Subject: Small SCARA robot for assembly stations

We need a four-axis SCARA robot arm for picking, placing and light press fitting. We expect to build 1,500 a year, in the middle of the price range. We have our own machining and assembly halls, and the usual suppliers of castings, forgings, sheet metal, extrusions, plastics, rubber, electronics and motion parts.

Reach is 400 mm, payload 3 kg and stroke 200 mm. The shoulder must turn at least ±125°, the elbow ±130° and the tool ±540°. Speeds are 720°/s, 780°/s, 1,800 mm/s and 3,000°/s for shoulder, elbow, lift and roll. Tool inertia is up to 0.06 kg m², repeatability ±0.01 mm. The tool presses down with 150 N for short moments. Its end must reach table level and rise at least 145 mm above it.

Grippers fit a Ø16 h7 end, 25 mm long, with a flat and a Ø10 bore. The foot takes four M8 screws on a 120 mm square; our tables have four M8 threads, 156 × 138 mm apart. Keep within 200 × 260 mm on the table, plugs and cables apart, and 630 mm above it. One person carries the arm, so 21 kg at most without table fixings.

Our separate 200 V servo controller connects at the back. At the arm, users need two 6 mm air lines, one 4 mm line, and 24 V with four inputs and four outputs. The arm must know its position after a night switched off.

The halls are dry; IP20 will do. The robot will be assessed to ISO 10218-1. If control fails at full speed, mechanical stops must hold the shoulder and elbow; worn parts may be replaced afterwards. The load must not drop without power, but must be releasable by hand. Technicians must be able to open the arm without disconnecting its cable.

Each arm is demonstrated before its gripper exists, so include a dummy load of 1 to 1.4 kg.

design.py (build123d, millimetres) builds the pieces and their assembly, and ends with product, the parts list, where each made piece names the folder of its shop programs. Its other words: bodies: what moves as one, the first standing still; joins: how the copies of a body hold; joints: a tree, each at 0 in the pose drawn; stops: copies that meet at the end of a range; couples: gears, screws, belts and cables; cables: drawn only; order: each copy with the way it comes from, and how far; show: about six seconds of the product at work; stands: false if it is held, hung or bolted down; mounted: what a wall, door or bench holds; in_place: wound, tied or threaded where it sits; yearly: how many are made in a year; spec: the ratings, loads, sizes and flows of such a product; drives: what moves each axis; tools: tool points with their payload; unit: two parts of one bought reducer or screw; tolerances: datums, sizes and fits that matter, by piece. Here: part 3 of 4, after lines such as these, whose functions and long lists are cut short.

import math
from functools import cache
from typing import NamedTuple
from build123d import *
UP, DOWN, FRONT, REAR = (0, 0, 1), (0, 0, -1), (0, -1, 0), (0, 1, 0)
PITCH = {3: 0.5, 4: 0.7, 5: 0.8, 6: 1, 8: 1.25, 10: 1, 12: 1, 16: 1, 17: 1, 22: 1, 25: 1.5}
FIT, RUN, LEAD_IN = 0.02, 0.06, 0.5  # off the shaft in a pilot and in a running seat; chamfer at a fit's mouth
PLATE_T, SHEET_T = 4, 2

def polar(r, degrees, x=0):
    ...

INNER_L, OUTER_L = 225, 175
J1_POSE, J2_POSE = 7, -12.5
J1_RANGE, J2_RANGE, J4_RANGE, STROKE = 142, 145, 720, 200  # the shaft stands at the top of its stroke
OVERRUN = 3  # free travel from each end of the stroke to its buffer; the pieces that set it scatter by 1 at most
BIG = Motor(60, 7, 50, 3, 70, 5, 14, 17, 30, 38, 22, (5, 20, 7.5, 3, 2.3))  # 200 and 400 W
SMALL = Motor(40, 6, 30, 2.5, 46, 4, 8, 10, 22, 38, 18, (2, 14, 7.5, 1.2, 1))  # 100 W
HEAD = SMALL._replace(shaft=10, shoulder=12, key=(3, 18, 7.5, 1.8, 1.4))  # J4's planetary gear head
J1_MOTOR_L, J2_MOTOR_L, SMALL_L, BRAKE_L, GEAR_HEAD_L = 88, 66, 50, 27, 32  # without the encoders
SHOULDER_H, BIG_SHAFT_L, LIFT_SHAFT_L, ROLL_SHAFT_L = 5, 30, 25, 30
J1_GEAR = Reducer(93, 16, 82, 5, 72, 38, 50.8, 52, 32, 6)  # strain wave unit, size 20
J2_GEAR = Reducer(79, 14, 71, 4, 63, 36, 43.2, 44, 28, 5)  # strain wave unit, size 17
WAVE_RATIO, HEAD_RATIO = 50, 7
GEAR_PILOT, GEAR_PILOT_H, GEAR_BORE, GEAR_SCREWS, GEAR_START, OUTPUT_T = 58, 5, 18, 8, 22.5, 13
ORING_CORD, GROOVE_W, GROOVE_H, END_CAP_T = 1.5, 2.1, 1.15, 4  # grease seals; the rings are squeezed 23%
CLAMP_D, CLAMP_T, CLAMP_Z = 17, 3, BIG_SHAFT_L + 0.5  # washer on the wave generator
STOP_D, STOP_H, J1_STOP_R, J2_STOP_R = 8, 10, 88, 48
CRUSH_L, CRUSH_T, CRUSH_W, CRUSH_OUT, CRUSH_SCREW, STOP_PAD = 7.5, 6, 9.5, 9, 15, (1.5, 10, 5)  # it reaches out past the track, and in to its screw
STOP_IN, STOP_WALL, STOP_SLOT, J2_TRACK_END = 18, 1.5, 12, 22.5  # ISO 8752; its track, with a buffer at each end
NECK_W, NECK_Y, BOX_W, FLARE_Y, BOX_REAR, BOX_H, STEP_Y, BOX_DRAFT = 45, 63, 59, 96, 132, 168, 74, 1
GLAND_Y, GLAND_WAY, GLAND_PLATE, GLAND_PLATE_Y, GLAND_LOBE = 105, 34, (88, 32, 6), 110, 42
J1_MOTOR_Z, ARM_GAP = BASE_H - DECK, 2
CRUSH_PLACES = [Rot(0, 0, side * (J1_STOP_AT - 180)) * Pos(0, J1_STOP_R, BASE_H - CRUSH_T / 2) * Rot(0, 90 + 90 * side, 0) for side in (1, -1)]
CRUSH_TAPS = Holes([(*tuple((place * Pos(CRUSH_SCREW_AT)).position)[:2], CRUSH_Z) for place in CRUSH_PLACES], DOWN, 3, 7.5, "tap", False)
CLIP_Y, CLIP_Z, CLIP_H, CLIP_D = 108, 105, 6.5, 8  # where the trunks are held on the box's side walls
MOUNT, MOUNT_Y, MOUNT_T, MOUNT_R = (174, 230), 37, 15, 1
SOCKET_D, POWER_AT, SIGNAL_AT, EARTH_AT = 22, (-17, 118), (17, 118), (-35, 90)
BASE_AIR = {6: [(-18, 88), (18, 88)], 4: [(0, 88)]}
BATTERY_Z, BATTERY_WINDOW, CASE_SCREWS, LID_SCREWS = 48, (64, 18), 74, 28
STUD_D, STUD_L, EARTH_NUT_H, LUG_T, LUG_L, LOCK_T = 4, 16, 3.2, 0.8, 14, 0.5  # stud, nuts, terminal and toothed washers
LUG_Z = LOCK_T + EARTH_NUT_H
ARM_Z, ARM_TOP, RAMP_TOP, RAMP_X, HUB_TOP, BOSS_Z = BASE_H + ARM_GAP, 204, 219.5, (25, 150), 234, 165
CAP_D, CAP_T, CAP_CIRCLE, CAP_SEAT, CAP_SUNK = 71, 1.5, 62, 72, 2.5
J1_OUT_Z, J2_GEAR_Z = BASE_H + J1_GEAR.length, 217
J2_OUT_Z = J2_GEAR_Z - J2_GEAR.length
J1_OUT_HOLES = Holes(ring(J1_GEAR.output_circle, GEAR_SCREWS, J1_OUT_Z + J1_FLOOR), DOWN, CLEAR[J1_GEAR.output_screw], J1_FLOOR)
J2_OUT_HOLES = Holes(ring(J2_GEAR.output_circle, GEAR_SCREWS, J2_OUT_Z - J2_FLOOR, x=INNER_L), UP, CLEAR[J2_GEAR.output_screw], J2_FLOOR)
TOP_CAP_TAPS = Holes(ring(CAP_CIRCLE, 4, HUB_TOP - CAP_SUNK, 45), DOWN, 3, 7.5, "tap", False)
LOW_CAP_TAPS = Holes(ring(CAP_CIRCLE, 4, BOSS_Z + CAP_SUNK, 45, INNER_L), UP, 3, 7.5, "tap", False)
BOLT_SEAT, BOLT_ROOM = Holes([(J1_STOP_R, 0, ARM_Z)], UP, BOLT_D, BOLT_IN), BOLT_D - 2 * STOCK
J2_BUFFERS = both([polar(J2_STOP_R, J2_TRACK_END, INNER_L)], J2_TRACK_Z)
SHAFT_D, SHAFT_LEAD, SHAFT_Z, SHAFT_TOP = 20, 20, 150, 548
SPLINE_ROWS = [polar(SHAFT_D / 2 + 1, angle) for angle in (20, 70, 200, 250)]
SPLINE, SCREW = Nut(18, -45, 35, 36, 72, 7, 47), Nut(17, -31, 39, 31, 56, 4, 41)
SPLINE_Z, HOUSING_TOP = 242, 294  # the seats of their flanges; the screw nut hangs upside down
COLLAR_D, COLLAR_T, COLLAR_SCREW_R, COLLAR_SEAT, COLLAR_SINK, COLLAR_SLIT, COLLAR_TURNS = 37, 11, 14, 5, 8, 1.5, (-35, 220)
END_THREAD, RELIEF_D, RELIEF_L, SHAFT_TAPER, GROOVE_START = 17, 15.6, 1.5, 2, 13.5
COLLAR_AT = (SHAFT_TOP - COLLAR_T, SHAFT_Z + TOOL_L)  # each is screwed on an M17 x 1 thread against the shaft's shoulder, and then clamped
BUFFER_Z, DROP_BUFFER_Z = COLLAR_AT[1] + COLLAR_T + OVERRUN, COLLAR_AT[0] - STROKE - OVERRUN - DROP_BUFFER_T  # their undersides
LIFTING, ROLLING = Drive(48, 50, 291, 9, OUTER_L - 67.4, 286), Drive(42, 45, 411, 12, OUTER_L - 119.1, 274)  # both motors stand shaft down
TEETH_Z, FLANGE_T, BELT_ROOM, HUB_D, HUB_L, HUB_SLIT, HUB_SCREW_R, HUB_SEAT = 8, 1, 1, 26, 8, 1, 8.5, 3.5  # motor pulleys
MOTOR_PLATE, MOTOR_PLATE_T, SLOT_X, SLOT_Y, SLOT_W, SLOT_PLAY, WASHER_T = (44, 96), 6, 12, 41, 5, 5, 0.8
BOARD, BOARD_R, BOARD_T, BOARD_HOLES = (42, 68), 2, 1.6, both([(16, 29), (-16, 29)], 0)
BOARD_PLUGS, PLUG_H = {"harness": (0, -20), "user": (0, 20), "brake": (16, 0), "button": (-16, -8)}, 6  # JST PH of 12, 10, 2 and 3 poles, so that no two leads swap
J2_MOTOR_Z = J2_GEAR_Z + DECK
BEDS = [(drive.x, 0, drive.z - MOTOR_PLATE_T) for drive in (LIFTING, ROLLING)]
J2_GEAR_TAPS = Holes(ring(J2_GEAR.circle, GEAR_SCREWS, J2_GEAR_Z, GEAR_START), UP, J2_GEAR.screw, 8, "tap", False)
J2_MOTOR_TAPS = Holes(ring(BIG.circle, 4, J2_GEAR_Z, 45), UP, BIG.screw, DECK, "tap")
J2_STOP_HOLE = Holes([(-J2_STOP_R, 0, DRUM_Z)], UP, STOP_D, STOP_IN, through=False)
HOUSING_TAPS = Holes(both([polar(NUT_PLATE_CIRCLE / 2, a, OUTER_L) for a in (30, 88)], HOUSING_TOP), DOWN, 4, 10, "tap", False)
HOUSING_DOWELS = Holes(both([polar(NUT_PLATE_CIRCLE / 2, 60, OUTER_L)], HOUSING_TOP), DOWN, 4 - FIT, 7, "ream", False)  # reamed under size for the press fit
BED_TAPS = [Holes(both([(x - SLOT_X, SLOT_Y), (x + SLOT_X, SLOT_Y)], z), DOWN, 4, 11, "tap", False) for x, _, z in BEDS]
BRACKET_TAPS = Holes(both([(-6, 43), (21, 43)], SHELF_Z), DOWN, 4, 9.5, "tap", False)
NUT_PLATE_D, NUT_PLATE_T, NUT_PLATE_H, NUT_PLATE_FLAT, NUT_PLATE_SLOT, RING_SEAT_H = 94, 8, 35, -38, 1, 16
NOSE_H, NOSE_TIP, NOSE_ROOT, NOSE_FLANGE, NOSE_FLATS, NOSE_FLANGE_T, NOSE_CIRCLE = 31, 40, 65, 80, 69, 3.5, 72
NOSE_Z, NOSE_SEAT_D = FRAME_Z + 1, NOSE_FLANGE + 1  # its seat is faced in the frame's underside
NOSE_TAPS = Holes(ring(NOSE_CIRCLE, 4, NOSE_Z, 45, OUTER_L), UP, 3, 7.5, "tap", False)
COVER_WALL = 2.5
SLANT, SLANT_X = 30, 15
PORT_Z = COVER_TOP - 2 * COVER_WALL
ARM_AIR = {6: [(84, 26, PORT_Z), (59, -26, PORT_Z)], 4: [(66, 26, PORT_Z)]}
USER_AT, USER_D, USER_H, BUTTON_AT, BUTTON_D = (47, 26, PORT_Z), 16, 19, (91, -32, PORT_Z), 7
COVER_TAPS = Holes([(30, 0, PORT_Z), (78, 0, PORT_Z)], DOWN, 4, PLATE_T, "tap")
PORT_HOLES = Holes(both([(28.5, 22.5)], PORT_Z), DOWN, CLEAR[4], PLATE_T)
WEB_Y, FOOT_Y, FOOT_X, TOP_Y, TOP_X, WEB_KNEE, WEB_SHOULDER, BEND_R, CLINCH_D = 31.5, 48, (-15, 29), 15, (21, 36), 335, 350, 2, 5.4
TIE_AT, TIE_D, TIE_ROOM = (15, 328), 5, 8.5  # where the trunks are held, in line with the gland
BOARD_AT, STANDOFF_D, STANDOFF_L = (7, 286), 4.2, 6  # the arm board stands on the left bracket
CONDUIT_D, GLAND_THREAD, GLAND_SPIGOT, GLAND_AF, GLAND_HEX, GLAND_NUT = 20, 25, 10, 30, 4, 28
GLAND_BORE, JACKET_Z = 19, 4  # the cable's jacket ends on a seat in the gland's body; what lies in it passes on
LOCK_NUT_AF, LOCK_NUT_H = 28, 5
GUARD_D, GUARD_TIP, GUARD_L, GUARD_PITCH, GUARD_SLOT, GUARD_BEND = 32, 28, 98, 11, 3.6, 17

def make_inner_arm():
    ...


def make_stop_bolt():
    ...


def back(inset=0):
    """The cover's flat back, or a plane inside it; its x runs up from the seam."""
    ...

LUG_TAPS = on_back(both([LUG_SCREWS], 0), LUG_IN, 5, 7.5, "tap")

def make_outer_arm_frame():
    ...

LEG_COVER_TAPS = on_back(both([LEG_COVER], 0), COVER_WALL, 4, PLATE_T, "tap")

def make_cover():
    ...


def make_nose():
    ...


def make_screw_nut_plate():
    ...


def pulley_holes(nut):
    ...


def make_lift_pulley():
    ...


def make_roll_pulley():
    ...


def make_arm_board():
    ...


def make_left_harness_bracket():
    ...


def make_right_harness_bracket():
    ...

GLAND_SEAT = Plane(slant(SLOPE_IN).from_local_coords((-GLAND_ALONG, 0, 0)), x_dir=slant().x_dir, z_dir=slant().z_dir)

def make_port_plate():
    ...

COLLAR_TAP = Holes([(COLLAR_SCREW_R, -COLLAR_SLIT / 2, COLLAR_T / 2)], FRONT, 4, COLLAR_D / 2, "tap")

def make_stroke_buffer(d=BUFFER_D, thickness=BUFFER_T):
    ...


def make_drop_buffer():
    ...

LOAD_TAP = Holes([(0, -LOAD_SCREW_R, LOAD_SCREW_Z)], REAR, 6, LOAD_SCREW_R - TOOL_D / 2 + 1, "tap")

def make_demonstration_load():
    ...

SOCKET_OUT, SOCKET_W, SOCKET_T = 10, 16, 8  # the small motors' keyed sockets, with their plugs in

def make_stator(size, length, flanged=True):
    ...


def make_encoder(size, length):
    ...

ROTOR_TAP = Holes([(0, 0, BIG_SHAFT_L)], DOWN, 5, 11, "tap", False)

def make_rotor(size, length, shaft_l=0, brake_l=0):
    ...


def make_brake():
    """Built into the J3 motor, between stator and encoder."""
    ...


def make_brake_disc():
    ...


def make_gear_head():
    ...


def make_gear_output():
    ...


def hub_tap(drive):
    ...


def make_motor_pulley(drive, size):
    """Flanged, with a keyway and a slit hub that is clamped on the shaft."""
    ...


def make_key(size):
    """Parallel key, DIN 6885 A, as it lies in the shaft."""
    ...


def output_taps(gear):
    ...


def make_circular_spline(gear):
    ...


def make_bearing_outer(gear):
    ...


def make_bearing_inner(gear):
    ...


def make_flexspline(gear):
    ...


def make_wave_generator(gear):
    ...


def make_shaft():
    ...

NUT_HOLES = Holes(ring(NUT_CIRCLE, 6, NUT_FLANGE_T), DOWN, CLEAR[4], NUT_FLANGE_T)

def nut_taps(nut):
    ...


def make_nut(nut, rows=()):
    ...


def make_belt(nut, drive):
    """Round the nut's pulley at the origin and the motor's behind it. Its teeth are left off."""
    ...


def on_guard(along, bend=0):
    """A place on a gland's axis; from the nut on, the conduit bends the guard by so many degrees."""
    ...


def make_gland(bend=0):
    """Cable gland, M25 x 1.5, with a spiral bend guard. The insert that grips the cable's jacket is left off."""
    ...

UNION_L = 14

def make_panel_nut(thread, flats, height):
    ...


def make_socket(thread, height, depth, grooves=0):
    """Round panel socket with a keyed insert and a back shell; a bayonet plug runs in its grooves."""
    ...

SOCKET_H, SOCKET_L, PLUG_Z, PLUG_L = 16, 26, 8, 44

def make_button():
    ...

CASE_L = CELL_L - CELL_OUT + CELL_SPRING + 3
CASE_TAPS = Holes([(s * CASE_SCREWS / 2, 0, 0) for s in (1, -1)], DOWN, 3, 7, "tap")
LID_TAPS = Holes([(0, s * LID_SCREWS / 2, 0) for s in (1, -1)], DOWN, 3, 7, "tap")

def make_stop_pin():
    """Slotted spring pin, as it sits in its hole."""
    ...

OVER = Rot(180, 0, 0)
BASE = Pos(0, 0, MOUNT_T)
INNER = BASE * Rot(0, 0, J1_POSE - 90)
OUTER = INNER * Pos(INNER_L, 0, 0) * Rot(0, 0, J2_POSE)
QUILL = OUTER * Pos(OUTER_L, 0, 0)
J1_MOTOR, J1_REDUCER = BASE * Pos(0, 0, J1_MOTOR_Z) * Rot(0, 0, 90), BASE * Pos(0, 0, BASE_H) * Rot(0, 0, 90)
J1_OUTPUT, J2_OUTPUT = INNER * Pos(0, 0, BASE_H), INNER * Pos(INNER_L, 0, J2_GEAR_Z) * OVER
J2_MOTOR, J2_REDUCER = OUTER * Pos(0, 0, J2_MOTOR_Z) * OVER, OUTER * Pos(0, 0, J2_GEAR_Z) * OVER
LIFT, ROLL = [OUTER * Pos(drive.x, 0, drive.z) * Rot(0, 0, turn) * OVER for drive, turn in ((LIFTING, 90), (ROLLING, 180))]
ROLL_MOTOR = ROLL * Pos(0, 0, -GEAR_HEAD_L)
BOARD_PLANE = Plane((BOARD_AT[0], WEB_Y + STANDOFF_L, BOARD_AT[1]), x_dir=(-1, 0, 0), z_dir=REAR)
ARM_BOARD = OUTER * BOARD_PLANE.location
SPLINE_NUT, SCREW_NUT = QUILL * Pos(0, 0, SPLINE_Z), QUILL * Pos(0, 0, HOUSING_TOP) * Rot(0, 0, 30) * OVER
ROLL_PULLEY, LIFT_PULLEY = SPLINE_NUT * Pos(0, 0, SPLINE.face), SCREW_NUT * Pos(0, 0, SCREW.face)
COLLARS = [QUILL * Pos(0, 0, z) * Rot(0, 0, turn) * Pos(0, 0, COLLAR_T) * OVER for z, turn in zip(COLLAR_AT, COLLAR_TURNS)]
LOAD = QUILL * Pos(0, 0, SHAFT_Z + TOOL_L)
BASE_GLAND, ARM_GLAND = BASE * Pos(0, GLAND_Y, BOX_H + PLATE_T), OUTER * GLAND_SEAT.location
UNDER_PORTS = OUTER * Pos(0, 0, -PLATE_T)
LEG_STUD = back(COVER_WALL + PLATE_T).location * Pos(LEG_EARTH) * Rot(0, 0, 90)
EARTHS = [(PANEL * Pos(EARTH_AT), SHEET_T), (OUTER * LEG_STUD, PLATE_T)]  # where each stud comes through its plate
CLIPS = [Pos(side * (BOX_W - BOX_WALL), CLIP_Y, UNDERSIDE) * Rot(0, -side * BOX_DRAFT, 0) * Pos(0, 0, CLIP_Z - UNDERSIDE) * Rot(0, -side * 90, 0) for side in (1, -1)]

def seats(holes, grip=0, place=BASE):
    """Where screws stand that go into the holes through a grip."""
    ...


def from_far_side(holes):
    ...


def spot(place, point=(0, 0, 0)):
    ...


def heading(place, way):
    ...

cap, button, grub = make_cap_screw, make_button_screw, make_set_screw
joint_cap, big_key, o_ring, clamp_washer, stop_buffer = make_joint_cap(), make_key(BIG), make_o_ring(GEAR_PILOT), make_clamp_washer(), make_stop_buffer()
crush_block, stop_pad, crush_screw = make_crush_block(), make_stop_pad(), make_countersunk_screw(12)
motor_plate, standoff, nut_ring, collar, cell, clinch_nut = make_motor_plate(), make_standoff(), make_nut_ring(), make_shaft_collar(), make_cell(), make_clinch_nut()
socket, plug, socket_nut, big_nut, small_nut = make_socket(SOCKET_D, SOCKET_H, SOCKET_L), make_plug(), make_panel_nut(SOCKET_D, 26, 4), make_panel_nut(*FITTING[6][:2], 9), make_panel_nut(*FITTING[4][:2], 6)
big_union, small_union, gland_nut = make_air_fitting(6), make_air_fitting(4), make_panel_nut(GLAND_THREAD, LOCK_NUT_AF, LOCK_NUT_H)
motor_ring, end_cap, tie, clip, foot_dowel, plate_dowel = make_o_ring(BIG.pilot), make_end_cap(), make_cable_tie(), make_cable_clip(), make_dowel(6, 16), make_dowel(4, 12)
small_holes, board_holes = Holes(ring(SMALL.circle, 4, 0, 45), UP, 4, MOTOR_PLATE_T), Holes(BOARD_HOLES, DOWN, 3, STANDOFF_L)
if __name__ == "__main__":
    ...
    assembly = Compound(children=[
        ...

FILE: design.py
        *[p * Pos(0, 0, gear.length - LEAD_IN) * end_cap for p, gear in ((J1_OUTPUT, J1_GEAR), (J2_OUTPUT, J2_GEAR))],  # Reducer end cap
        *[p * Pos(0, 0, CLAMP_Z) * clamp_washer for p in (J1_MOTOR, J2_MOTOR)],  # Clamp washer
        *[p * Pos(0, 0, CLAMP_Z + CLAMP_T) * cap(5, 12) for p in (J1_MOTOR, J2_MOTOR)],  # Wave generator screw with thread lock
        INNER * make_inner_arm(),  # Inner arm-1
        *[p * cap(6, 20) for p in seats(J1_OUT_HOLES, 0, INNER)],  # J1 output screw
        *[p * cap(5, 16) for p in seats(J2_OUT_HOLES, 0, INNER)],  # J2 output screw
        *[INNER * p * joint_cap for p in (Pos(0, 0, HUB_TOP - CAP_SUNK), Pos(INNER_L, 0, BOSS_Z + CAP_SUNK) * OVER)],  # Joint cap
        *[p * button(3, 8) for p in seats(TOP_CAP_TAPS, CAP_T, INNER) + seats(LOW_CAP_TAPS, CAP_T, INNER)],  # Cap screw
        seats(BOLT_SEAT, 0, INNER)[0] * make_stop_bolt(),  # Stop bolt-1
        *[BASE * p * crush_block for p in CRUSH_PLACES],  # Crush block
        *[BASE * p * stop_pad for p in CRUSH_PLACES],  # Stop pad
        *[p * crush_screw for p in seats(CRUSH_TAPS, CRUSH_T)],  # Crush block screw with thread lock
        seats(J2_STOP_HOLE, 0, OUTER)[0] * make_stop_pin(),  # Stop pin-1
        *[INNER * Pos(at) * stop_buffer for at in J2_BUFFERS],  # Stop buffer
        OUTER * make_outer_arm_frame(),  # Outer arm frame-1
        J2_MOTOR * make_stator(BIG, J2_MOTOR_L),  # J2 motor stator-1
        J2_MOTOR * make_rotor(BIG, J2_MOTOR_L, BIG_SHAFT_L),  # J2 motor rotor-1
        J2_MOTOR * make_encoder(BIG, J2_MOTOR_L),  # J2 encoder-1
        *[p * cap(5, 16) for p in seats(from_far_side(J2_MOTOR_TAPS), BIG.flange, OUTER)],  # J2 motor screw
        J2_REDUCER * make_circular_spline(J2_GEAR),  # J2 circular spline-1
        J2_REDUCER * make_bearing_outer(J2_GEAR),  # J2 crossed roller bearing outer ring-1
        J2_OUTPUT * make_bearing_inner(J2_GEAR),  # J2 crossed roller bearing inner ring-1
        J2_OUTPUT * make_flexspline(J2_GEAR),  # J2 flexspline-1
        J2_REDUCER * make_wave_generator(J2_GEAR),  # J2 wave generator-1
        *[p * cap(4, 20) for p in seats(J2_GEAR_TAPS, J2_GEAR.flange, OUTER)],  # J2 reducer screw
        QUILL * Pos(0, 0, SHAFT_Z) * make_shaft(),  # Ball screw spline shaft-1
        SPLINE_NUT * nut_ring,  # Spline nut bearing ring-1
        SPLINE_NUT * make_nut(SPLINE, SPLINE_ROWS),  # Ball spline nut-1
        *[p * cap(4, 20) for p in seats(NUT_HOLES, 0, SPLINE_NUT)],  # Spline flange screw
        ROLL_PULLEY * make_roll_pulley(),  # Roll pulley-1
        *[p * button(5, 10) for p in seats(pulley_holes(SPLINE), 0, ROLL_PULLEY)],  # Roll pulley screw with thread lock
        *[p * plate_dowel for p in seats(HOUSING_DOWELS, -HOUSING_DOWELS.depth, OUTER)],  # Nut plate dowel
        QUILL * Pos(0, 0, HOUSING_TOP) * make_screw_nut_plate(),  # Screw nut plate-1

        *[p * cap(4, 16) for p in seats(HOUSING_TAPS, NUT_PLATE_T, OUTER)],  # Nut plate screw
        SCREW_NUT * nut_ring,  # Screw nut bearing ring-1
        SCREW_NUT * make_nut(SCREW),  # Ball screw nut-1
        *[p * cap(4, 16) for p in seats(NUT_HOLES, 0, SCREW_NUT)],  # Nut flange screw
        LIFT_PULLEY * make_lift_pulley(),  # Lift pulley-1
        *[p * cap(5, 10) for p in seats(pulley_holes(SCREW), 0, LIFT_PULLEY)],  # Lift pulley screw with thread lock
        *[OUTER * Pos(at) * motor_plate for at in BEDS],  # Motor plate
        *[p * cap(4, 16, WASHER_T) for taps in BED_TAPS for p in seats(taps, MOTOR_PLATE_T, OUTER)],  # Motor plate screw
        LIFT * make_stator(SMALL, SMALL_L),  # J3 motor stator-1
        LIFT * make_rotor(SMALL, SMALL_L, LIFT_SHAFT_L, BRAKE_L),  # J3 motor rotor-1
        LIFT * make_brake(),  # J3 brake-1
        LIFT * make_brake_disc(),  # J3 brake disc-1
        LIFT * make_encoder(SMALL, SMALL_L + BRAKE_L),  # J3 encoder-1
        ROLL * make_gear_head(),  # J4 planetary gear head-1
        ROLL * make_gear_output(),  # J4 gear output shaft-1
        ROLL_MOTOR * make_stator(SMALL, SMALL_L, False),  # J4 motor stator-1
        ROLL_MOTOR * make_rotor(SMALL, SMALL_L),  # J4 motor rotor-1
        ROLL_MOTOR * make_encoder(SMALL, SMALL_L),  # J4 encoder-1
        *[p * cap(4, 12) for motor in (LIFT, ROLL) for p in seats(small_holes, SMALL.flange, motor)],  # Small motor screw
        LIFT * make_key(SMALL),  # Lift pulley key-1
        ROLL * make_key(HEAD),  # Roll pulley key-1
        LIFT * make_motor_pulley(LIFTING, SMALL),  # Lift motor pulley-1
        ROLL * make_motor_pulley(ROLLING, HEAD),  # Roll motor pulley-1
        *[p * cap(3, 10) for motor, drive in ((LIFT, LIFTING), (ROLL, ROLLING)) for p in seats(hub_tap(drive), HUB_SEAT + HUB_SLIT / 2, motor)],  # Hub screw with thread lock
        QUILL * Pos(0, 0, LIFTING.z - TEETH_Z - BELT_ROOM / 2 - LIFTING.belt_w) * make_belt(SCREW, LIFTING),  # Lift belt-1
        QUILL * Pos(0, 0, ROLLING.z - TEETH_Z - BELT_ROOM / 2 - ROLLING.belt_w) * make_belt(SPLINE, ROLLING),  # Roll belt-1
        *[p * standoff for p in seats(board_holes, -STANDOFF_L, ARM_BOARD)],  # Board standoff
        ARM_BOARD * make_arm_board(),  # Arm board-1
        *[p * button(3, 6) for p in seats(board_holes, BOARD_T, ARM_BOARD)],  # Board screw
        OUTER * make_left_harness_bracket(),  # Left harness bracket-1
        OUTER * make_right_harness_bracket(),  # Right harness bracket-1
        *[p * cap(4, 10) for p in seats(BRACKET_TAPS, SHEET_T, OUTER)],  # Bracket screw with thread lock
        *[p * OVER * clinch_nut for p in seats(PORT_HOLES, -PLATE_T - SHEET_T, OUTER)],  # Clinch nut
        *[OUTER * Pos(TIE_AT[0], side * (WEB_Y + SHEET_T), TIE_AT[1]) * Rot(0, -SLANT, 90 - 90 * side) * tie for side in (1, -1)],  # Cable tie
        OUTER * make_port_plate(),  # Port plate-1
        *[p * button(4, 10) for p in seats(PORT_HOLES, 0, OUTER)],  # Port plate screw
        *[p * button(5, 10) for p in seats(LUG_TAPS, PLATE_T, OUTER)],  # Leg screw with thread lock
        *[UNDER_PORTS * Pos(at) * big_union for at in ARM_AIR[6]],  # Large air outlet
        UNDER_PORTS * Pos(ARM_AIR[4][0]) * small_union,  # Small air outlet-1
        *[OUTER * Pos(at) * big_nut for at in ARM_AIR[6]],  # Large fitting nut
        OUTER * Pos(ARM_AIR[4][0]) * small_nut,  # Small fitting nut-2
        UNDER_PORTS * Pos(USER_AT) * make_socket(USER_D, USER_H, 15, 5),  # User socket-1
        OUTER * Pos(USER_AT) * make_panel_nut(USER_D, 18, 5),  # User socket nut-1
        UNDER_PORTS * Pos(BUTTON_AT) * make_button(),  # Brake release button-1
        OUTER * Pos(BUTTON_AT) * make_panel_nut(BUTTON_D, 10, 2),  # Button nut-1
        OUTER * make_cover(),  # Cover-1
        *[p * button(4, 8) for taps in (COVER_TAPS, LEG_COVER_TAPS) for p in seats(taps, COVER_WALL, OUTER)],  # Cover screw
        ARM_GLAND * make_gland(GUARD_BEND),  # Arm conduit gland-1
        *[p * Pos(0, 0, -PLATE_T) * OVER * gland_nut for p in (BASE_GLAND, ARM_GLAND)],  # Gland lock nut
        QUILL * Pos(0, 0, NOSE_Z) * make_nose(),  # Nose-1
        *[p * button(3, 10) for p in seats(NOSE_TAPS, NOSE_FLANGE_T, OUTER)],  # Nose screw
        QUILL * Pos(0, 0, BUFFER_Z) * make_stroke_buffer(),  # Stroke buffer-1
        QUILL * Pos(0, 0, DROP_BUFFER_Z) * make_drop_buffer(),  # Drop buffer-1
        *[p * collar for p in COLLARS],  # Shaft collar
        *[p * cap(4, 12) for at in COLLARS for p in seats(COLLAR_TAP, COLLAR_SEAT + COLLAR_SLIT / 2, at)],  # Collar screw with thread lock
        LOAD * make_demonstration_load(),  # Demonstration load-1
        *[p * grub(6, 12) for p in seats(LOAD_TAP, 0, LOAD)],  # Load set screw with thread lock
    ])


def each(name, count, first=1):
    return [f"{name}-{k}" for k in range(first, first + count)]


def one(*names):
    return [f"{name}-1" for name in names]


def made(name, material, finish, **more):
    return {name: {"folder": name.lower().replace(" ", "_"), "material": material, "finish": finish, **more}}


def unit(bought, parts):
    """The parts of one bought unit: name to (grams, finish, threads)."""
    return {name: {"bought": bought, "grams": grams, "finish": finish, **({"threads": threads[0]} if threads else {})} for name, (grams, finish, *threads) in parts.items()}


def ware(name, bought, material, finish, grams, *threads):
    return {name: {"bought": bought, "material": material, "finish": finish, "grams": grams, **({"threads": list(threads)} if threads else {})}}


def thread(male, d, z0, z1):
    return {"male": male, "d": d, "pitch": PITCH.get(d, 0.75), "from": [0, 0, z0], "to": [0, 0, z1]}


def tapped(*patterns):
    return [{"male": False, "d": h.d, "pitch": PITCH[h.d], "from": list(p), "to": list(Vector(p) + Vector(h.way) * h.depth)} for h in patterns for p in h.at]


def servo(axis, bought, stator, rotor, threads=()):
    return unit(bought, {f"{axis} motor stator": (stator, "black paint"), f"{axis} motor rotor": (rotor, "steel", *threads), f"{axis} encoder": (60, "red plastic")})


def wave_gear(axis, gear, size, grams):
    shares = {"circular spline": 0.26, "crossed roller bearing outer ring": 0.42, "crossed roller bearing inner ring": 0.16, "flexspline": 0.05, "wave generator": 0.11}
    parts = {f"{axis} {name}": (round(grams * share), "steel", *[tapped(output_taps(gear))] * ("inner" in name)) for name, share in shares.items()}
    return unit(f"strain wave reducer size {size}, {WAVE_RATIO}:1, with crossed roller output bearing", parts)


def put(names, way=UP, travel=40, place=Location()):
    return {"put": names, "from": heading(place, way), "travel": travel}


def group(name, *steps):
    return {"group": name, "steps": list(steps)}


def hinge(name, on, moves, place, span=None):
    return {"name": name, "type": "hinge", "on": on, "moves": moves, "at": spot(place), "axis": list(UP), **({"range": span} if span else {})}


def run(body, place, *points):
    return [[body, spot(place, p), heading(place, way)] for p, way in points]


def cable(d, finish, *runs):
    return {"d": d, "finish": finish, "through": sum(runs, [])}


def close_fits(face, *bores):
    """A drawing's datums, the seating face and the first bore, and its H7 bores as (diameter, x, z)."""
    d, x, z = bores[0]
    return {"general": "ISO 2768-mK", "datums": [list(face), [x, d / 2, z]], "features": [{"at": [x, 0, z], "d": d, "size": "H7", "position": 0.04, "ra": 1.6} for d, x, z in bores]}


def motor_parts(axis):
    return one(f"{axis} motor stator", f"{axis} motor rotor", f"{axis} encoder")


def gear_parts(axis):
    return one(*[f"{axis} {name}" for name in ("circular spline", "crossed roller bearing outer ring", "crossed roller bearing inner ring", "flexspline", "wave generator")])


def small_drive(k, name, parts):
    """A small motor on its plate, with its pulley; it is lowered onto its shelves and screwed there."""
    place, screws = (LIFT, ROLL)[k - 1], each("Motor plate screw", 4, 4 * k - 3)
    steps = [{"put": parts}, put(one(f"{name} pulley key"), AHEAD, 10, place), put([f"Motor plate-{k}"], UP, 50, place), put(each("Small motor screw", 4, 4 * k - 3), DOWN, 120, place)]
    steps += [put(one(f"{name} motor pulley"), UP, 50, place), put([f"Hub screw with thread lock-{k}"], REAR, 30, place)]
    return [group(f"{name} drive", *steps), put([f"@{name} drive"], UP, 150), put(screws, UP, 110)]


def earth_stud(k):
    place = EARTHS[k - 1][0]
    first, second = [[f"Earth lock washer-{n}", f"Earth nut-{n}"] for n in (2 * k - 1, 2 * k)]
    return [put([f"Earth stud-{k}"], UP, 20, place), *[put([copy], DOWN, 15, place) for copy in (*first, f"Earth terminal-{k}", *second)]]


YELLOW, BLACK, STEEL, ALU = "#efbb1c paint", "#2b2c30 paint", "mild steel S235", "aluminium 6061-T6"
SCREWS = {
    "ISO4762 M8x30": {"Foot bolt": 4},
    "ISO4762 M6x20": {"J1 output screw": 8},
    "ISO4762 M5x25": {"J1 reducer screw": 8},
    "ISO4762 M5x16": {"J1 motor screw": 4, "J2 motor screw": 4, "J2 output screw": 8},
    "ISO4762 M5x12": {"Wave generator screw with thread lock": 2},
    "ISO4762 M5x10": {"Lift pulley screw with thread lock": 6},
    "ISO4762 M4x20": {"J2 reducer screw": 8, "Spline flange screw": 6},
    "ISO4762 M4x16": {"Nut plate screw": 4, "Nut flange screw": 6},
    "ISO4762 M4x12": {"Small motor screw": 8, "Collar screw with thread lock": 2},
    "ISO4762 M4x10": {"Bracket screw with thread lock": 4},
    "ISO4762 M3x10": {"Hub screw with thread lock": 2},
    "ISO7380 M5x10": {"Roll pulley screw with thread lock": 6, "Leg screw with thread lock": 2},
    "ISO7380 M4x10": {"Bottom screw": 5, "Gland plate screw": 4, "Port plate screw": 2},
    "ISO7380 M4x8": {"Panel screw": 6, "Cover screw": 4},
    "ISO7380 M3x10": {"Nose screw": 4},
    "ISO7380 M3x8": {"Battery screw": 4, "Cap screw": 8},
    "ISO7380 M3x6": {"Board screw": 4},
    "ISO10642 M3x12": {"Crush block screw with thread lock": 2},
    "ISO4026 M6x12": {"Load set screw with thread lock": 1},
    "ISO4032 M4": {"Earth nut": 4},
    "STUD M4x16": {"Earth stud": 2},
    "ISO2338 6x16": {"Foot dowel": 2},
    "ISO2338 4x12": {"Nut plate dowel": 2},
    "CLINCH M4": {"Clinch nut": 2},
    "STANDOFF M3x6": {"Board standoff": 4},
    "CELL AA": {"Encoder backup cell": 4},
    "ORING 58x1.5": {"Reducer O-ring": 2},
    "ORING 50x1.5": {"Motor O-ring": 2},
}
COUNT = {name: count for names in SCREWS.values() for name, count in names.items()}


def all_of(*names):
    return [copy for name in names for copy in each(name, COUNT[name])]


AHEAD, BACK = (1, 0, 0), (-1, 0, 0)
INWARD, BRACKETS = tuple(-GLAND_SEAT.z_dir), one("Left harness bracket", "Right harness bracket")


def lay(name):
    """Where a tube or trunk lies in the cable's section."""
    d, turn = CABLE_LAY[name]
    return polar(CABLE_BORE / 2 - d / 2, turn)


def from_conduit(name):
    return [(tuple(GLAND_SEAT.from_local_coords((*lay(name), z))), INWARD) for z in (JACKET_Z, -GLAND_SPIGOT)]


def into_conduit(name):
    across, side = lay(name)
    return [((-side, GLAND_Y - across, BOX_H + PLATE_T + z), UP) for z in (-GLAND_SPIGOT, JACKET_Z)]


def sidestep(start, end, *rest):
    """Two equal bends between parallel ends."""
    step, way = Vector(end[0]) - Vector(start[0]), Vector(start[1])
    return [start, (tuple(Vector(start[0]) + step / 2), tuple(2 * step.dot(way) / step.dot(step) * step - way)), end, *rest]


def in_arm(d, finish, *points):
    return cable(d, finish, run("outer arm", OUTER, *points))


def in_base(d, finish, *points):
    return cable(d, finish, run("base", BASE, *points))


POWER, SIGNAL, AIR = "black rubber", "grey rubber", "blue plastic"
# The conduit is one laid-up torsion cable, good for 360 degrees a metre each way, whose jacket the glands grip. In it lie three air tubes and two trunks.
# Power: nine ETFE cores of 0.75 mm2 and an earth of 1.5 make a bundle of 6.0; tape and screen add 0.3 a side, and the sheath 0.7.
# Signal: 24 cores of 0.14 mm2 make a bundle of 5.1; tape and screen add 0.3 a side, and the sheath 0.65. All five need a bore of 16.9
CABLE_BORE, CABLE_LAY = 17.4, {"small air": (4, 47), "signal": (7, 104), "left air": (6, 181), "power": (8, 270), "right air": (6, 357)}
POWER_D, SIGNAL_D, MOTOR_D, ENCODER_D, BOARD_D, EARTH_D = CABLE_LAY["power"][0], CABLE_LAY["signal"][0], 4, 3, 4, 2.5  # the trunks, and their sleeved branches
POWER_X, SIGNAL_X, SOCKET_Z, SHELL_Y, PLUG_Y = -POWER_AT[0], -SIGNAL_AT[0], POWER_AT[1], BOX_REAR - SOCKET_L, BOX_REAR + PLUG_Z + PLUG_L


def tied(side):
    return ((TIE_AT[0], side * (WEB_Y - TIE_ROOM / 2), TIE_AT[1]), INWARD)


def board_plug(name, d):
    """Where a lead lies on its plug; the single cores from there into the plug are left off."""
    return tuple(BOARD_PLANE.from_local_coords((*BOARD_PLUGS[name], BOARD_T + PLUG_H + d / 2)))


SOCKET_MID, SOCKET_FAR = (SMALL.square + SOCKET_OUT) / 2, SMALL.square / 2 + SOCKET_OUT
J3_END, J4_END = LIFTING.z + SMALL_L, ROLLING.z + GEAR_HEAD_L + SMALL_L


product = {
    "name": "Four-axis SCARA robot arm",
    "yearly": 1500,
    "stands": False,
    "mounted": one("Mounting plate"),
    "pieces": {
        **made("Mounting plate", ALU, "#141416 anodised"),
        **made("Base", "aluminium A356", BLACK),  # the foundry heat-treats all three castings to T6 before they are milled
        **made("Bottom plate", STEEL, BLACK),
        **made("Gland plate", STEEL, BLACK),
        **made("Connector panel", STEEL, BLACK),
        **made("Nameplate", "aluminium 5052-H32", "aluminium"),
        **made("Crush block", "aluminium 5052-H32", "#141416 anodised"),
        **made("Inner arm", "aluminium A356", YELLOW),
        **made("Stop bolt", "alloy steel 42CrMo4", "blackened steel"),
        **made("Joint cap", STEEL, YELLOW),
        **made("Clamp washer", "free-cutting steel 11SMnPb30", "blackened steel"),
        **made("Outer arm frame", "aluminium A356", YELLOW),
        **made("Cover", "PC-ABS V0", "#efbb1c plastic"),
        **made("Nose", ALU, YELLOW),
        **made("Screw nut plate", ALU, "aluminium"),
        **made("Lift pulley", ALU, "#6d6f70 anodised"),
        **made("Roll pulley", ALU, "#6d6f70 anodised"),
        **made("Motor plate", "aluminium 5052-H32", "aluminium"),
        **made("Arm board", "FR4", "green plastic"),
        **made("Left harness bracket", STEEL, "zinc steel"),
        **made("Right harness bracket", STEEL, "zinc steel"),
        **made("Port plate", STEEL, "zinc steel"),
        **made("Shaft collar", "free-cutting steel 11SMnPb30", "nickel", threads=[thread(False, END_THREAD, 0, COLLAR_T)]),
        **made("Stroke buffer", "rubber NBR", "black rubber"),
        **made("Drop buffer", "rubber NBR", "black rubber"),
        **made("Demonstration load", ALU, "#141416 anodised"),
        **made("Stop buffer", "aluminium 5052-H32", "aluminium"),
        **servo("J1", "AC servo motor 200 V 400 W, 1.27 N m, 6000 rpm, 60 mm flange, with shaft seal and absolute encoder", 960, 280, [tapped(ROTOR_TAP)]),
        **servo("J2", "AC servo motor 200 V 200 W, 0.64 N m, 6500 rpm, 60 mm flange, with shaft seal and absolute encoder", 660, 200, [tapped(ROTOR_TAP)]),
        **servo("J3", LIFT_UNIT := "AC servo motor 200 V 100 W, 0.32 N m, 6500 rpm, 40 mm flange, with spring-applied brake 24 V 5 W, 0.32 N m, and absolute encoder", 310, 95),
        **unit(LIFT_UNIT, {"J3 brake": (170, "black paint"), "J3 brake disc": (10, "steel")}),
        **servo("J4", ROLL_UNIT := f"AC servo motor 200 V 100 W, 0.32 N m, 6500 rpm, with sealed, preloaded planetary gearbox {HEAD_RATIO}:1, backlash 3 arcmin at most, repeatable to 20 arcsec, back-driving torque 0.2 N m at least, and absolute encoder", 290, 80),
        **unit(ROLL_UNIT, {"J4 planetary gear head": (190, "steel"), "J4 gear output shaft": (120, "steel")}),
        **wave_gear("J1", J1_GEAR, 20, 980),
        **wave_gear("J2", J2_GEAR, 17, 680),
        **unit(f"ball screw spline {SHAFT_D} x {SHAFT_LEAD} mm lead, high-speed version for 6000 rpm on grease, with rotary nuts in angular contact bearings, ends machined to drawing", {
            "Ball screw spline shaft": (680, "chrome", [thread(True, END_THREAD, z - SHAFT_Z, z - SHAFT_Z + COLLAR_T - RELIEF_L) for z in (COLLAR_AT[0] + RELIEF_L, COLLAR_AT[1])]),
            "Ball screw nut": (400, "steel", tapped(nut_taps(SCREW))),
            "Screw nut bearing ring": (200, "steel"),
        }),
        # The spline nut is sold with the shaft as one matched set; it stands apart here because it is fitted first
        **unit(f"rotary ball spline nut {SHAFT_D} in angular contact bearing", {"Ball spline nut": (400, "steel", tapped(nut_taps(SPLINE))), "Spline nut bearing ring": (200, "steel")}),
        **unit("panel battery case for 4 AA cells, 6 V, with spring contacts, brass inserts and resettable fuse 0.5 A", {"Battery case": (45, "black plastic", tapped(CASE_TAPS, LID_TAPS)), "Battery lid": (8, "black plastic")}),
        **ware("Lift belt", f"toothed belt GT3 3 mm pitch, {LIFTING.belt_l} long, {LIFTING.belt_w} wide", "rubber CR", "black rubber", 7),
        **ware("Roll belt", f"toothed belt GT3 3 mm pitch, {ROLLING.belt_l} long, {ROLLING.belt_w} wide", "rubber CR", "black rubber", 12),
        **ware("Lift motor pulley", f"flanged timing pulley GT3 3 mm, {LIFTING.teeth} teeth, hard anodised, clamp hub, bore {SMALL.shaft} with keyway", "aluminium 7075-T6", "#6d6f70 anodised", 64, *tapped(hub_tap(LIFTING))),
        **ware("Roll motor pulley", f"flanged timing pulley GT3 3 mm, {ROLLING.teeth} teeth, clamp hub, bore {HEAD.shaft} with keyway", "steel C45", "blackened steel", 165, *tapped(hub_tap(ROLLING))),
        **ware("Motor plate screw", "socket cap screw M4 x 16 with captive washer", "steel", "zinc steel", 2.6, thread(True, 4, 0, WASHER_T - 16)),
        **ware("Wave generator key", "parallel key DIN 6885 A 5 x 5 x 20", "steel C45", "steel", 4),
        **ware("Lift pulley key", "parallel key DIN 6885 A 2 x 2 x 14", "steel C45", "steel", 0.4),
        **ware("Roll pulley key", "parallel key DIN 6885 A 3 x 3 x 18", "steel C45", "steel", 1.2),
        **ware("Reducer end cap", f"sealing end cap {GEAR_BORE} x {END_CAP_T}, rubber on a steel cup", "rubber NBR", "black rubber", 1),
        **ware("Earth terminal", "crimp ring terminal M4", "copper", "tin", 0.8),
        **ware("Earth lock washer", "serrated lock washer DIN 6798 A 4.3", "steel", "zinc steel", 0.14),
        **ware("Cable tie", "cable tie 2.5 wide", "PA6", "black plastic", 0.1),
        **ware("Cable clip", "self-adhesive cable clip for 7 to 8 mm", "PA6", "white plastic", 0.9),
        **ware("Stop pin", f"spring pin ISO 8752 {STOP_D} x {STOP_H + STOP_IN}", "spring steel", "blackened steel", 6.5),
        **ware("Stop pad", f"self-adhesive urethane pad {STOP_PAD[1]} x {STOP_PAD[2]} x {STOP_PAD[0]}, 95 Shore A", "TPU", "black rubber", 0.1),
        **ware("Gland lock nut", "gland lock nut M25 x 1.5 with locking teeth", "brass", "nickel", 8, thread(False, GLAND_THREAD, 0, LOCK_NUT_H)),
        **ware("Base conduit gland", GLAND := "cable gland M25 x 1.5, extended body for 16 to 20.5 mm, with spiral bend guard", "PA6", "#2b2c30 plastic", 48, thread(True, GLAND_THREAD, 0, -GLAND_SPIGOT)),
        **ware("Arm conduit gland", GLAND, "PA6", "#2b2c30 plastic", 48, thread(True, GLAND_THREAD, 0, -GLAND_SPIGOT)),
        **ware("Power socket", "round keyed socket M22, 19 poles, 250 V 10 A", "brass", "nickel", 45, thread(True, SOCKET_D, 0, SOCKET_H)),
        **ware("Signal socket", "round keyed socket M22, 32 poles, 30 V 2 A", "brass", "nickel", 45, thread(True, SOCKET_D, 0, SOCKET_H)),
        **ware("Power plug", "round keyed plug M22, 19 poles, 250 V 10 A", "brass", "black plastic", 60, thread(False, SOCKET_D, 0, SOCKET_H - PLUG_Z)),
        **ware("Signal plug", "round keyed plug M22, 32 poles, 30 V 2 A", "brass", "black plastic", 60, thread(False, SOCKET_D, 0, SOCKET_H - PLUG_Z)),
        **ware("Socket nut", "panel nut M22 x 1", "brass", "nickel", 7, thread(False, SOCKET_D, 0, 4)),
        **ware("User socket", "round keyed socket M16, 12 poles, 30 V 1 A", "brass", "chrome", 22, thread(True, USER_D, 0, USER_H - 8)),
        **ware("User socket nut", "panel nut M16 x 1", "brass", "nickel", 4, thread(False, USER_D, 0, 5)),
        **ware("Brake release button", "push button M7, 30 V 1 A, normally open", "PA6", "black plastic", 4, thread(True, BUTTON_D, 0, PLATE_T + 5)),
        **ware("Button nut", "panel nut M7 x 0.75", "brass", "nickel", 1, thread(False, BUTTON_D, 0, 2)),
        **ware("Large air inlet", "bulkhead push-in union for 6 mm tube", "brass", "brass", 18, thread(True, 12, 0, 18)),
        **ware("Small air inlet", "bulkhead push-in union for 4 mm tube", "brass", "brass", 12, thread(True, 10, 0, 17)),
        **ware("Large air outlet", "bulkhead push-in union for 6 mm tube", "brass", "brass", 18, thread(True, 12, 0, 18)),
        **ware("Small air outlet", "bulkhead push-in union for 4 mm tube", "brass", "brass", 12, thread(True, 10, 0, 17)),
        **ware("Large fitting nut", "bulkhead nut M12 x 1", "brass", "nickel", 4, thread(False, 12, 0, 9)),
        **ware("Small fitting nut", "bulkhead nut M10 x 1", "brass", "nickel", 2, thread(False, 10, 0, 6)),
        **{name: {"bought": bought} for bought, names in SCREWS.items() for name in names},
    },
    "bodies": {
        "base": one("Base"),
        "J1 rotor": one("J1 motor rotor", "J1 wave generator", "Wave generator key", "Clamp washer", "Wave generator screw with thread lock"),
        "inner arm": [*one("Inner arm", "Stop bolt", "J1 crossed roller bearing inner ring", "J1 flexspline", "J2 crossed roller bearing inner ring", "J2 flexspline"), *each("Joint cap", 2), *each("Reducer end cap", 2),
                      *each("Stop buffer", 2), *all_of("J1 output screw", "J2 output screw", "Cap screw")],
        "outer arm": [
            *one("Outer arm frame", "J2 motor stator", "J2 encoder", "J2 circular spline", "J2 crossed roller bearing outer ring", "Spline nut bearing ring", "Screw nut bearing ring", "Screw nut plate"),
            *one("J3 motor stator", "J3 encoder", "J3 brake", "J4 planetary gear head", "J4 motor stator", "J4 encoder", "Lift belt", "Roll belt", "Arm board", "Cover", "Nose", "Arm conduit gland"),
            *one("Left harness bracket", "Right harness bracket", "Port plate", "Small air outlet", "User socket", "User socket nut", "Brake release button", "Button nut", "Stroke buffer", "Drop buffer", "Stop pin"),
            *each("Motor plate", 2), *each("Motor plate screw", 8), *each("Large air outlet", 2), *each("Large fitting nut", 2, 3), *each("Cable tie", 2),
            *[f"{name}-2" for name in ("Small fitting nut", "Reducer O-ring", "Motor O-ring", "Gland lock nut", "Earth stud", "Earth terminal")], *each("Earth lock washer", 2, 3), *each("Earth nut", 2, 3),
            *all_of("J2 motor screw", "J2 reducer screw", "Spline flange screw", "Nut plate dowel", "Nut plate screw", "Nut flange screw", "Small motor screw", "Board standoff", "Board screw"),
            *all_of("Bracket screw with thread lock", "Clinch nut", "Port plate screw", "Leg screw with thread lock", "Cover screw", "Nose screw"),
        ],
        "J2 rotor": [*one("J2 motor rotor", "J2 wave generator"), "Wave generator key-2", "Clamp washer-2", "Wave generator screw with thread lock-2"],
        "spline nut": [*one("Ball spline nut", "Roll pulley"), *all_of("Roll pulley screw with thread lock")],
        "shaft": [*one("Ball screw spline shaft", "Demonstration load"), *each("Shaft collar", 2), *all_of("Collar screw with thread lock", "Load set screw with thread lock")],
        "screw nut": [*one("Ball screw nut", "Lift pulley"), *all_of("Lift pulley screw with thread lock")],
        "J3 rotor": one("J3 motor rotor", "J3 brake disc", "Lift pulley key", "Lift motor pulley", "Hub screw with thread lock"),
        "J4 pulley": [*one("J4 gear output shaft", "Roll pulley key", "Roll motor pulley"), "Hub screw with thread lock-2"],
        "J4 rotor": one("J4 motor rotor"),
    },
    "joins": [
        *[[dowel, "Mounting plate-1", "press"] for dowel in all_of("Foot dowel")],
        ["Nameplate-1", "Base-1", "glue"],
        *[[f"Reducer end cap-{k}", f"J{k} crossed roller bearing inner ring-1", "press"] for k in (1, 2)],
        *[[dowel, "Outer arm frame-1", "press"] for dowel in all_of("Nut plate dowel")],
        *[[pin, link, "press"] for pin, link in zip(one("Stop bolt", "Stop pin"), one("Inner arm", "Outer arm frame"))],
        *[[buffer, "Inner arm-1", "glue"] for buffer in each("Stop buffer", 2)],
        *[[f"Stop pad-{k}", f"Crush block-{k}", "glue"] for k in (1, 2)],
        *[[stud, plate, "press"] for stud, plate in zip(all_of("Earth stud"), one("Connector panel", "Port plate"))],
        *[[clip, "Base-1", "glue"] for clip in each("Cable clip", 2)],
        *[[tie, bracket, "tie"] for tie, bracket in zip(each("Cable tie", 2), BRACKETS)],
        *[[nut, bracket, "press"] for nut, bracket in zip(all_of("Clinch nut"), BRACKETS)],
        *[[standoff, BRACKETS[0], "press"] for standoff in all_of("Board standoff")],
        ["Drop buffer-1", "Screw nut plate-1", "glue"],
        ["Stroke buffer-1", "Nose-1", "glue"],
        ["Lift motor pulley-1", "J3 motor rotor-1", "clamp"],
        ["Roll motor pulley-1", "J4 gear output shaft-1", "clamp"],
        *[[f"Shaft collar-{k}", "Ball screw spline shaft-1", "clamp"] for k in (1, 2)],
    ],
    "joints": [
        hinge("J1", "base", "inner arm", BASE * Pos(0, 0, J1_OUT_Z), [-J1_RANGE - J1_POSE, J1_RANGE - J1_POSE]),
        hinge("J2", "inner arm", "outer arm", OUTER * Pos(0, 0, J2_OUT_Z), [-J2_RANGE - J2_POSE, J2_RANGE - J2_POSE]),
        hinge("J4", "outer arm", "spline nut", SPLINE_NUT, [-J4_RANGE, J4_RANGE]),
        # J3 can run from buffer to buffer; the controller's stroke, 0 to -200, stays 3 mm off each
        {"name": "J3", "type": "slide", "on": "spline nut", "moves": "shaft", "at": spot(SPLINE_NUT), "axis": list(UP), "range": [-STROKE - OVERRUN, OVERRUN]},
        hinge("J1 rotor", "base", "J1 rotor", J1_MOTOR),
        hinge("J2 rotor", "outer arm", "J2 rotor", J2_MOTOR),
        hinge("screw nut", "outer arm", "screw nut", SCREW_NUT),
        hinge("J3 rotor", "outer arm", "J3 rotor", LIFT),
        hinge("J4 pulley", "outer arm", "J4 pulley", ROLL),
        hinge("J4 rotor", "outer arm", "J4 rotor", ROLL_MOTOR),
    ],
    "stops": [
        {"joint": "J3", "at": OVERRUN, "between": ["Shaft collar-2", "Stroke buffer-1"]},
        {"joint": "J3", "at": -STROKE - OVERRUN, "between": ["Shaft collar-1", "Drop buffer-1"]},
    ],
    "couples": [
        {"follows": "J1 rotor", "drive": "J1", "ratio": -WAVE_RATIO, "between": one("J1 wave generator", "J1 flexspline"), "unit": True},
        {"follows": "J2 rotor", "drive": "J2", "ratio": WAVE_RATIO, "between": one("J2 wave generator", "J2 flexspline"), "unit": True},
        # The screw nut also turns one for one with J4, so that the shaft keeps its height while it rolls
        {"follows": "screw nut", "drive": "J3", "ratio": -360 / SHAFT_LEAD, "between": one("Ball screw nut", "Ball screw spline shaft"), "unit": True},
        {"follows": "J3 rotor", "drive": "screw nut", "between": one("Lift motor pulley", "Lift pulley"), "belt": "Lift belt-1"},
        {"follows": "J4 pulley", "drive": "J4", "between": one("Roll motor pulley", "Roll pulley"), "belt": "Roll belt-1"},
        {"follows": "J4 rotor", "drive": "J4 pulley", "ratio": HEAD_RATIO, "between": one("J4 motor rotor", "J4 gear output shaft"), "unit": True},
    ],
    "drives": [  # only J3 has a brake; with the power off, 3 kg on the screw put 0.07 N m on J4's gear head, a third of what turns it back
        {"joint": "J1", "by": motor_parts("J1")[:2], "rated": 33, "peak": 73, "speed": 720},
        {"joint": "J2", "by": motor_parts("J2")[:2], "rated": 21, "peak": 44, "speed": 780},
        {"joint": "J3", "by": motor_parts("J3")[:2], "rated": 95, "peak": 280, "speed": 1800, "brake": True, "with": "J4"},
        {"joint": "J4", "by": motor_parts("J4")[:2], "rated": 3.3, "peak": 7, "speed": 3000},
    ],
    "tools": [{"on": "Ball screw spline shaft-1", "at": spot(QUILL, (0, 0, SHAFT_Z)), "payload_kg": 3}],  # the demonstration load is part of the 3 kg, not added to it
    # Rails, all from the controller, which holds the mains fuse. Its two-channel stop circuit lets the servos brake to rest, and then cuts
    # motor power and the brake rail; if the mains fail, its relays short the windings, and the holding brake closes as well.
    #   motors, 200 V three-phase from four servo amplifiers: J1 2.6 A (8 A peak), J2 1.6 A (5 A), J3 and J4 0.9 A (2.8 A) each;
    #     power socket to the J1 motor, and through the conduit to the J2, J3 and J4 motors.
    #   earth, 1.5 mm2: power socket to the panel's stud, and through the conduit to the stud on the port plate's leg, which is screwed
    #     to a bare lug of the frame. A fourth core of 0.75 mm2 goes to each motor's case. Panel and plates lie on bare faces.
    #   brake, 24 V 0.21 A: conduit, arm board, brake coil. The release button feeds the coil from the user rail instead.
    #   encoders, 5 V 0.3 A each, serial lines: signal socket to the J1 encoder, and through the conduit to the other three.
    #   encoder backup, 6 V from four AA cells: battery case to the signal socket's back shell.
    #   user, 24 V 0.5 A with four inputs and four outputs: signal socket, conduit, arm board, user socket.
    "cables": [
        # The spiral guards bend with the conduit as the arm swings; they are drawn stiff
        cable(CONDUIT_D, "#2b2c30 rubber",
              run("base", BASE_GLAND, ((0, 0, JACKET_Z), UP), ((0, 0, GLAND_NUT + GUARD_L), UP), ((0, 10, 222), UP)),
              run("inner arm", BASE, ((18, -48, 504), (0.15, -1, -0.1))),
              run("outer arm", ARM_GLAND * on_guard(GUARD_L, GUARD_BEND), ((0, 0, 0), DOWN)),
              run("outer arm", ARM_GLAND, ((0, 0, GLAND_NUT), DOWN), ((0, 0, JACKET_Z), DOWN))),
        *[in_base(12, POWER, ((x, PLUG_Y, SOCKET_Z), REAR), ((x, y, 60), DOWN), ((x, y - 43, 17), FRONT), ((x - 52, y - 91, 7), BACK), ((-150, y - 91, 6 - MOUNT_T), BACK)) for x, y in ((POWER_X, 251), (SIGNAL_X, 265))],
        # In the base every lead and tube lies in a loop, so that the panel comes out 80 mm with all of them connected
        *[in_base(d, finish, ((x, SHELL_Y, SOCKET_Z), FRONT), ((20 * side, 68, SOCKET_Z), FRONT), ((24 * side, 41, 91), DOWN), ((28 * side, 69, 64), (0.3 * side, 1, 0)),
                  *sidestep((spot(clip, (0, 0, CLIP_H)), UP), *into_conduit(name)))
          for d, finish, name, x, side, clip in ((POWER_D, POWER, "power", POWER_X, 1, CLIPS[0]), (SIGNAL_D, SIGNAL, "signal", SIGNAL_X, -1, CLIPS[1]))],
        in_base(5, POWER, ((POWER_X - 7, SHELL_Y, SOCKET_Z), FRONT), ((12, 60, 134), FRONT), ((12, 36, 110), DOWN), ((9, 62, 50), DOWN), ((4, 44, 32), FRONT), ((0, 24.5, J1_MOTOR_Z - J1_MOTOR_L - 14), UP)),
        in_base(4, SIGNAL, ((SIGNAL_X + 6, SHELL_Y, SOCKET_Z), FRONT), ((-12, 60, 134), FRONT), ((-12, 36, 110), DOWN), ((-10, 56, 40), DOWN), ((-5, 22, 18), FRONT), ((0, 0, J1_MOTOR_Z - J1_MOTOR_L - BIG.cap_l - 8), UP)),

        in_base(3, "red rubber", ((-26, BOX_REAR - CASE_L, BATTERY_Z), FRONT), ((-24, 75, 60), UP), ((-25, 88, 84), (0, 1, 1)), ((-33, 113, 98), (-0.3, 0.8, 1)), ((SIGNAL_X - 9, SHELL_Y + 14, SOCKET_Z - 4), (1, 0, 1))),
        in_base(EARTH_D, "green rubber", ((POWER_X + 10, SHELL_Y + 6, SOCKET_Z), AHEAD), ((35, 120, SOCKET_Z - 2), (0, 1, -0.3)), ((-EARTH_AT[0], BOX_REAR - LUG_Z - 2, EARTH_AT[1] + LUG_L), DOWN)),
        *[in_base(tube, AIR, ((-x, BOX_REAR - UNION_L, z), FRONT), ((-x * 0.6, front + 25, z - 4), FRONT), ((-x * 0.22, front, 110), UP), ((across, 77, top), REAR), *into_conduit(name))
          for tube, name, (x, z), front, across, top in ((6, "right air", BASE_AIR[6][0], 52, 5, 134), (6, "left air", BASE_AIR[6][1], 52, -4, 134), (4, "small air", BASE_AIR[4][0], 44, -2, 142))],
        *[in_arm(tube, AIR, *from_conduit(name), *way, ((x, y, z - PLATE_T - UNION_L), UP)) for tube, name, (x, y, z), way in (
            (6, "left air", ARM_AIR[6][0], [((4, 3, 344), (1, 0.5, -0.8)), ((31, 22, 338), (1, 0.4, 0.1)), ((62, 26, 346), AHEAD)]),
            (6, "right air", ARM_AIR[6][1], [((36, -22, 345), (1, -0.4, 0))]),
            (4, "small air", ARM_AIR[4][0], [((26, 20, 354), (1, 0.4, 0)), ((52, 26, 354), AHEAD)]))],
        # Each trunk is tied to a bracket, and branches below its tie
        *[in_arm(d, finish, from_conduit(name)[0], *sidestep(from_conduit(name)[1], tied(side))) for d, finish, name, side in ((POWER_D, POWER, "power", -1), (SIGNAL_D, SIGNAL, "signal", 1))],
        in_arm(MOTOR_D, POWER, tied(-1), ((24.5, -8, J2_MOTOR_Z + J2_MOTOR_L + 7), REAR)),
        in_arm(MOTOR_D, POWER, tied(-1), ((24, -16, 318), (0.3, 1, 0)), ((ROLLING.x - SOCKET_MID, 0, J4_END - SOCKET_T), UP)),
        in_arm(MOTOR_D, POWER, tied(-1), ((36, -26, 314), AHEAD), ((66, -26, 318), AHEAD), ((82, -8, 324), REAR), ((82, 8, 328), REAR), ((LIFTING.x - SOCKET_W / 2, SOCKET_MID, J3_END - SOCKET_T / 2), AHEAD)),
        in_arm(EARTH_D, "green rubber", tied(-1), ((5, -27, 310), BACK), ((-20, -22, 309), (-1, 0.6, 0)), (spot(LEG_STUD, (0, LUG_L, -LUG_Z - 2)), tuple(back().x_dir))),
        in_arm(ENCODER_D, SIGNAL, tied(1), ((21, 14, 319), (0, -1, 0.1)), ((6, 0, J2_MOTOR_Z + J2_MOTOR_L + BIG.cap_l + 4), BACK)),
        in_arm(ENCODER_D, SIGNAL, tied(1), ((23, 21, 321), (1, -1, 0)), ((31, 13, 338), UP), ((32, 18, 355), UP), ((ROLLING.x - SOCKET_MID, SOCKET_W / 2, J4_END + SMALL.cap_l - 9), FRONT)),
        in_arm(ENCODER_D, SIGNAL, tied(1), ((34, 27, 319), AHEAD), ((85, 37, 330), (1, 0.2, 0.6)), ((LIFTING.x, 41, 360), UP), ((LIFTING.x, SOCKET_FAR, J3_END + BRAKE_L + SMALL.cap_l - 9), FRONT)),
        in_arm(BOARD_D, SIGNAL, tied(1), ((28, 28, 308), (1, 0.1, -1.4)), ((36, 40, 292), (0, 0.7, -1)), (board_plug("harness", BOARD_D), BACK)),
        in_arm(BOARD_D, SIGNAL, ((USER_AT[0], USER_AT[1] + 4, PORT_Z - PLATE_T - 15), DOWN), ((42, 40, 335), DOWN), (board_plug("user", BOARD_D), BACK)),
        in_arm(2, "red rubber", ((*BUTTON_AT[:2], PORT_Z - PLATE_T - 12), DOWN), ((82, -12, 338), REAR), ((82, 20, 336), REAR), ((50, 44, 310), (-1, 0, -0.7)), (board_plug("button", 2), DOWN)),
        in_arm(2, "red rubber", ((LIFTING.x, SOCKET_MID, J3_END + BRAKE_L - SOCKET_T), DOWN), ((92, 42, 325), (-1, 0.2, -1)), ((30, 47, 296), BACK), (board_plug("brake", 2), BACK)),
    ],
    "order": [
        {"put": one("Base")},
        put(each("Crush block", 2)),
        put(all_of("Crush block screw with thread lock")),
        put(each("Stop pad", 2)),
        put(each("Cable clip", 2), DOWN, 140),
        group("J1 motor", {"put": motor_parts("J1")}, put(one("Wave generator key"), AHEAD, 15, J1_MOTOR), put(one("Motor O-ring"))),
        put(["@J1 motor"], DOWN, 200),
        put(all_of("J1 motor screw"), DOWN, 180),
        put(one("Reducer O-ring")),
        put(gear_parts("J1")),
        put(all_of("J1 reducer screw")),
        put(one("Clamp washer")),
        put(one("Wave generator screw with thread lock")),
        put(one("Reducer end cap")),
        group("inner arm", {"put": one("Inner arm")}, put(one("Stop bolt"), DOWN), put(each("Stop buffer", 2))),
        put(["@inner arm"], UP, 60),
        put(all_of("J1 output screw")),
        put(one("Joint cap")),
        put(each("Cap screw", 4)),
        group("elbow",
              {"put": one("Outer arm frame")},
              group("J2 motor", {"put": motor_parts("J2")}, put(["Wave generator key-2"], AHEAD, 15, J2_MOTOR), put(["Motor O-ring-2"], DOWN)),
              put(["@J2 motor"], UP, 60),
              put(all_of("J2 motor screw"), UP, 120),
              put(["Reducer O-ring-2"], DOWN),
              put(gear_parts("J2"), DOWN),
              put(all_of("J2 reducer screw"), DOWN),
              put(["Clamp washer-2"], DOWN),
              put(["Wave generator screw with thread lock-2"], DOWN),
              put(["Reducer end cap-2"], DOWN),
              put(one("Stop pin"), DOWN),
              put(all_of("Nut plate dowel"))),
        put(["@elbow"]),
        put(all_of("J2 output screw"), DOWN),
        put(["Joint cap-2"], DOWN),
        put(each("Cap screw", 4, 5), DOWN),
        put(one("Spline nut bearing ring", "Ball spline nut"), UP, 120),
        put(all_of("Spline flange screw"), UP, 90),
        put(one("Roll pulley"), UP, 70),
        put(all_of("Roll pulley screw with thread lock"), UP, 70),
        *small_drive(2, "Roll", motor_parts("J4") + one("J4 planetary gear head", "J4 gear output shaft")),
        # Each motor slides forward between its guides to take its belt; a spring balance then pulls it back, and its screws are tightened
        {"put": one("Roll belt"), "in_place": "wound"},
        group("quill",
              {"put": one("Ball screw spline shaft", "Ball screw nut", "Screw nut bearing ring")},
              put(one("Screw nut plate"), UP, 270),
              put(all_of("Nut flange screw"), DOWN),
              put(one("Lift pulley"), DOWN, 150),
              put(all_of("Lift pulley screw with thread lock"), DOWN),
              put(one("Drop buffer"), UP, 230)),
        put(["@quill"], UP, 200),
        put(all_of("Nut plate screw")),
        *small_drive(1, "Lift", motor_parts("J3") + one("J3 brake", "J3 brake disc")),
        {"put": one("Lift belt"), "in_place": "wound"},  # it is endless, and comes in hung round the quill's pulley
        group("left bracket", {"put": BRACKETS[:1]}, put(["Clinch nut-1"], DOWN, 10), put(all_of("Board standoff"), DOWN, 10, ARM_BOARD)),
        group("right bracket", {"put": BRACKETS[1:]}, put(["Clinch nut-2"], DOWN, 10)),
        *[put([f"@{side} bracket"], UP, 160) for side in ("left", "right")],
        put(all_of("Bracket screw with thread lock"), UP, 160),
        put(one("Arm board"), UP, 30, ARM_BOARD),
        put(all_of("Board screw"), UP, 30, ARM_BOARD),
        # The harness is made up on the bench: the cable is drawn through both glands on their plates before its plugs are crimped on
        group("ports",
              {"put": one("Port plate")},
              put([*each("Large air outlet", 2), *one("Small air outlet", "User socket", "Brake release button")], DOWN),
              put([*each("Large fitting nut", 2, 3), "Small fitting nut-2", *one("User socket nut", "Button nut")]),
              put(one("Arm conduit gland"), UP, 30, ARM_GLAND),
              put(["Gland lock nut-2"], DOWN, 15, ARM_GLAND),
              *earth_stud(2)),
        put(["@ports"], UP, 150),
        put(all_of("Leg screw with thread lock"), UP, 30, EARTHS[1][0]),
        put(all_of("Port plate screw")),
        {"put": each("Cable tie", 2), "in_place": "tied"},  # the leads are plugged here, from the open sides
        put(one("Shaft collar")),
        put(one("Collar screw with thread lock"), REAR, 30, COLLARS[0]),
        group("nose", {"put": one("Nose")}, put(one("Stroke buffer"), DOWN, 10)),
        put(["@nose"], DOWN, 90),
        put(all_of("Nose screw"), DOWN),
        put(["Shaft collar-2"], DOWN, 45),
        put(["Collar screw with thread lock-2"], REAR, 30, COLLARS[1]),
        put(one("Demonstration load"), DOWN),
        put(all_of("Load set screw with thread lock"), FRONT, 40, LOAD),
        group("gland plate", {"put": one("Gland plate")}, put(one("Base conduit gland")), put(one("Gland lock nut"), DOWN)),
        put(["@gland plate"], UP, 40),
        put(all_of("Gland plate screw")),
        group("panel",
              {"put": one("Connector panel")},
              put([*one("Power socket", "Signal socket", "Small air inlet", "Battery case"), *each("Large air inlet", 2)], FRONT),
              put([*each("Socket nut", 2), *each("Large fitting nut", 2), *one("Small fitting nut"), *each("Battery screw", 2)], REAR),
              *earth_stud(1)),
        put(["@panel"], REAR, 80),
        put(all_of("Panel screw"), REAR),
        put(all_of("Encoder backup cell"), REAR, 70),
        put(one("Battery lid"), REAR),
        put(each("Battery screw", 2, 3), REAR),
        put(one("Bottom plate"), DOWN),
        put(all_of("Bottom screw"), DOWN),
        put(one("Nameplate"), AHEAD),
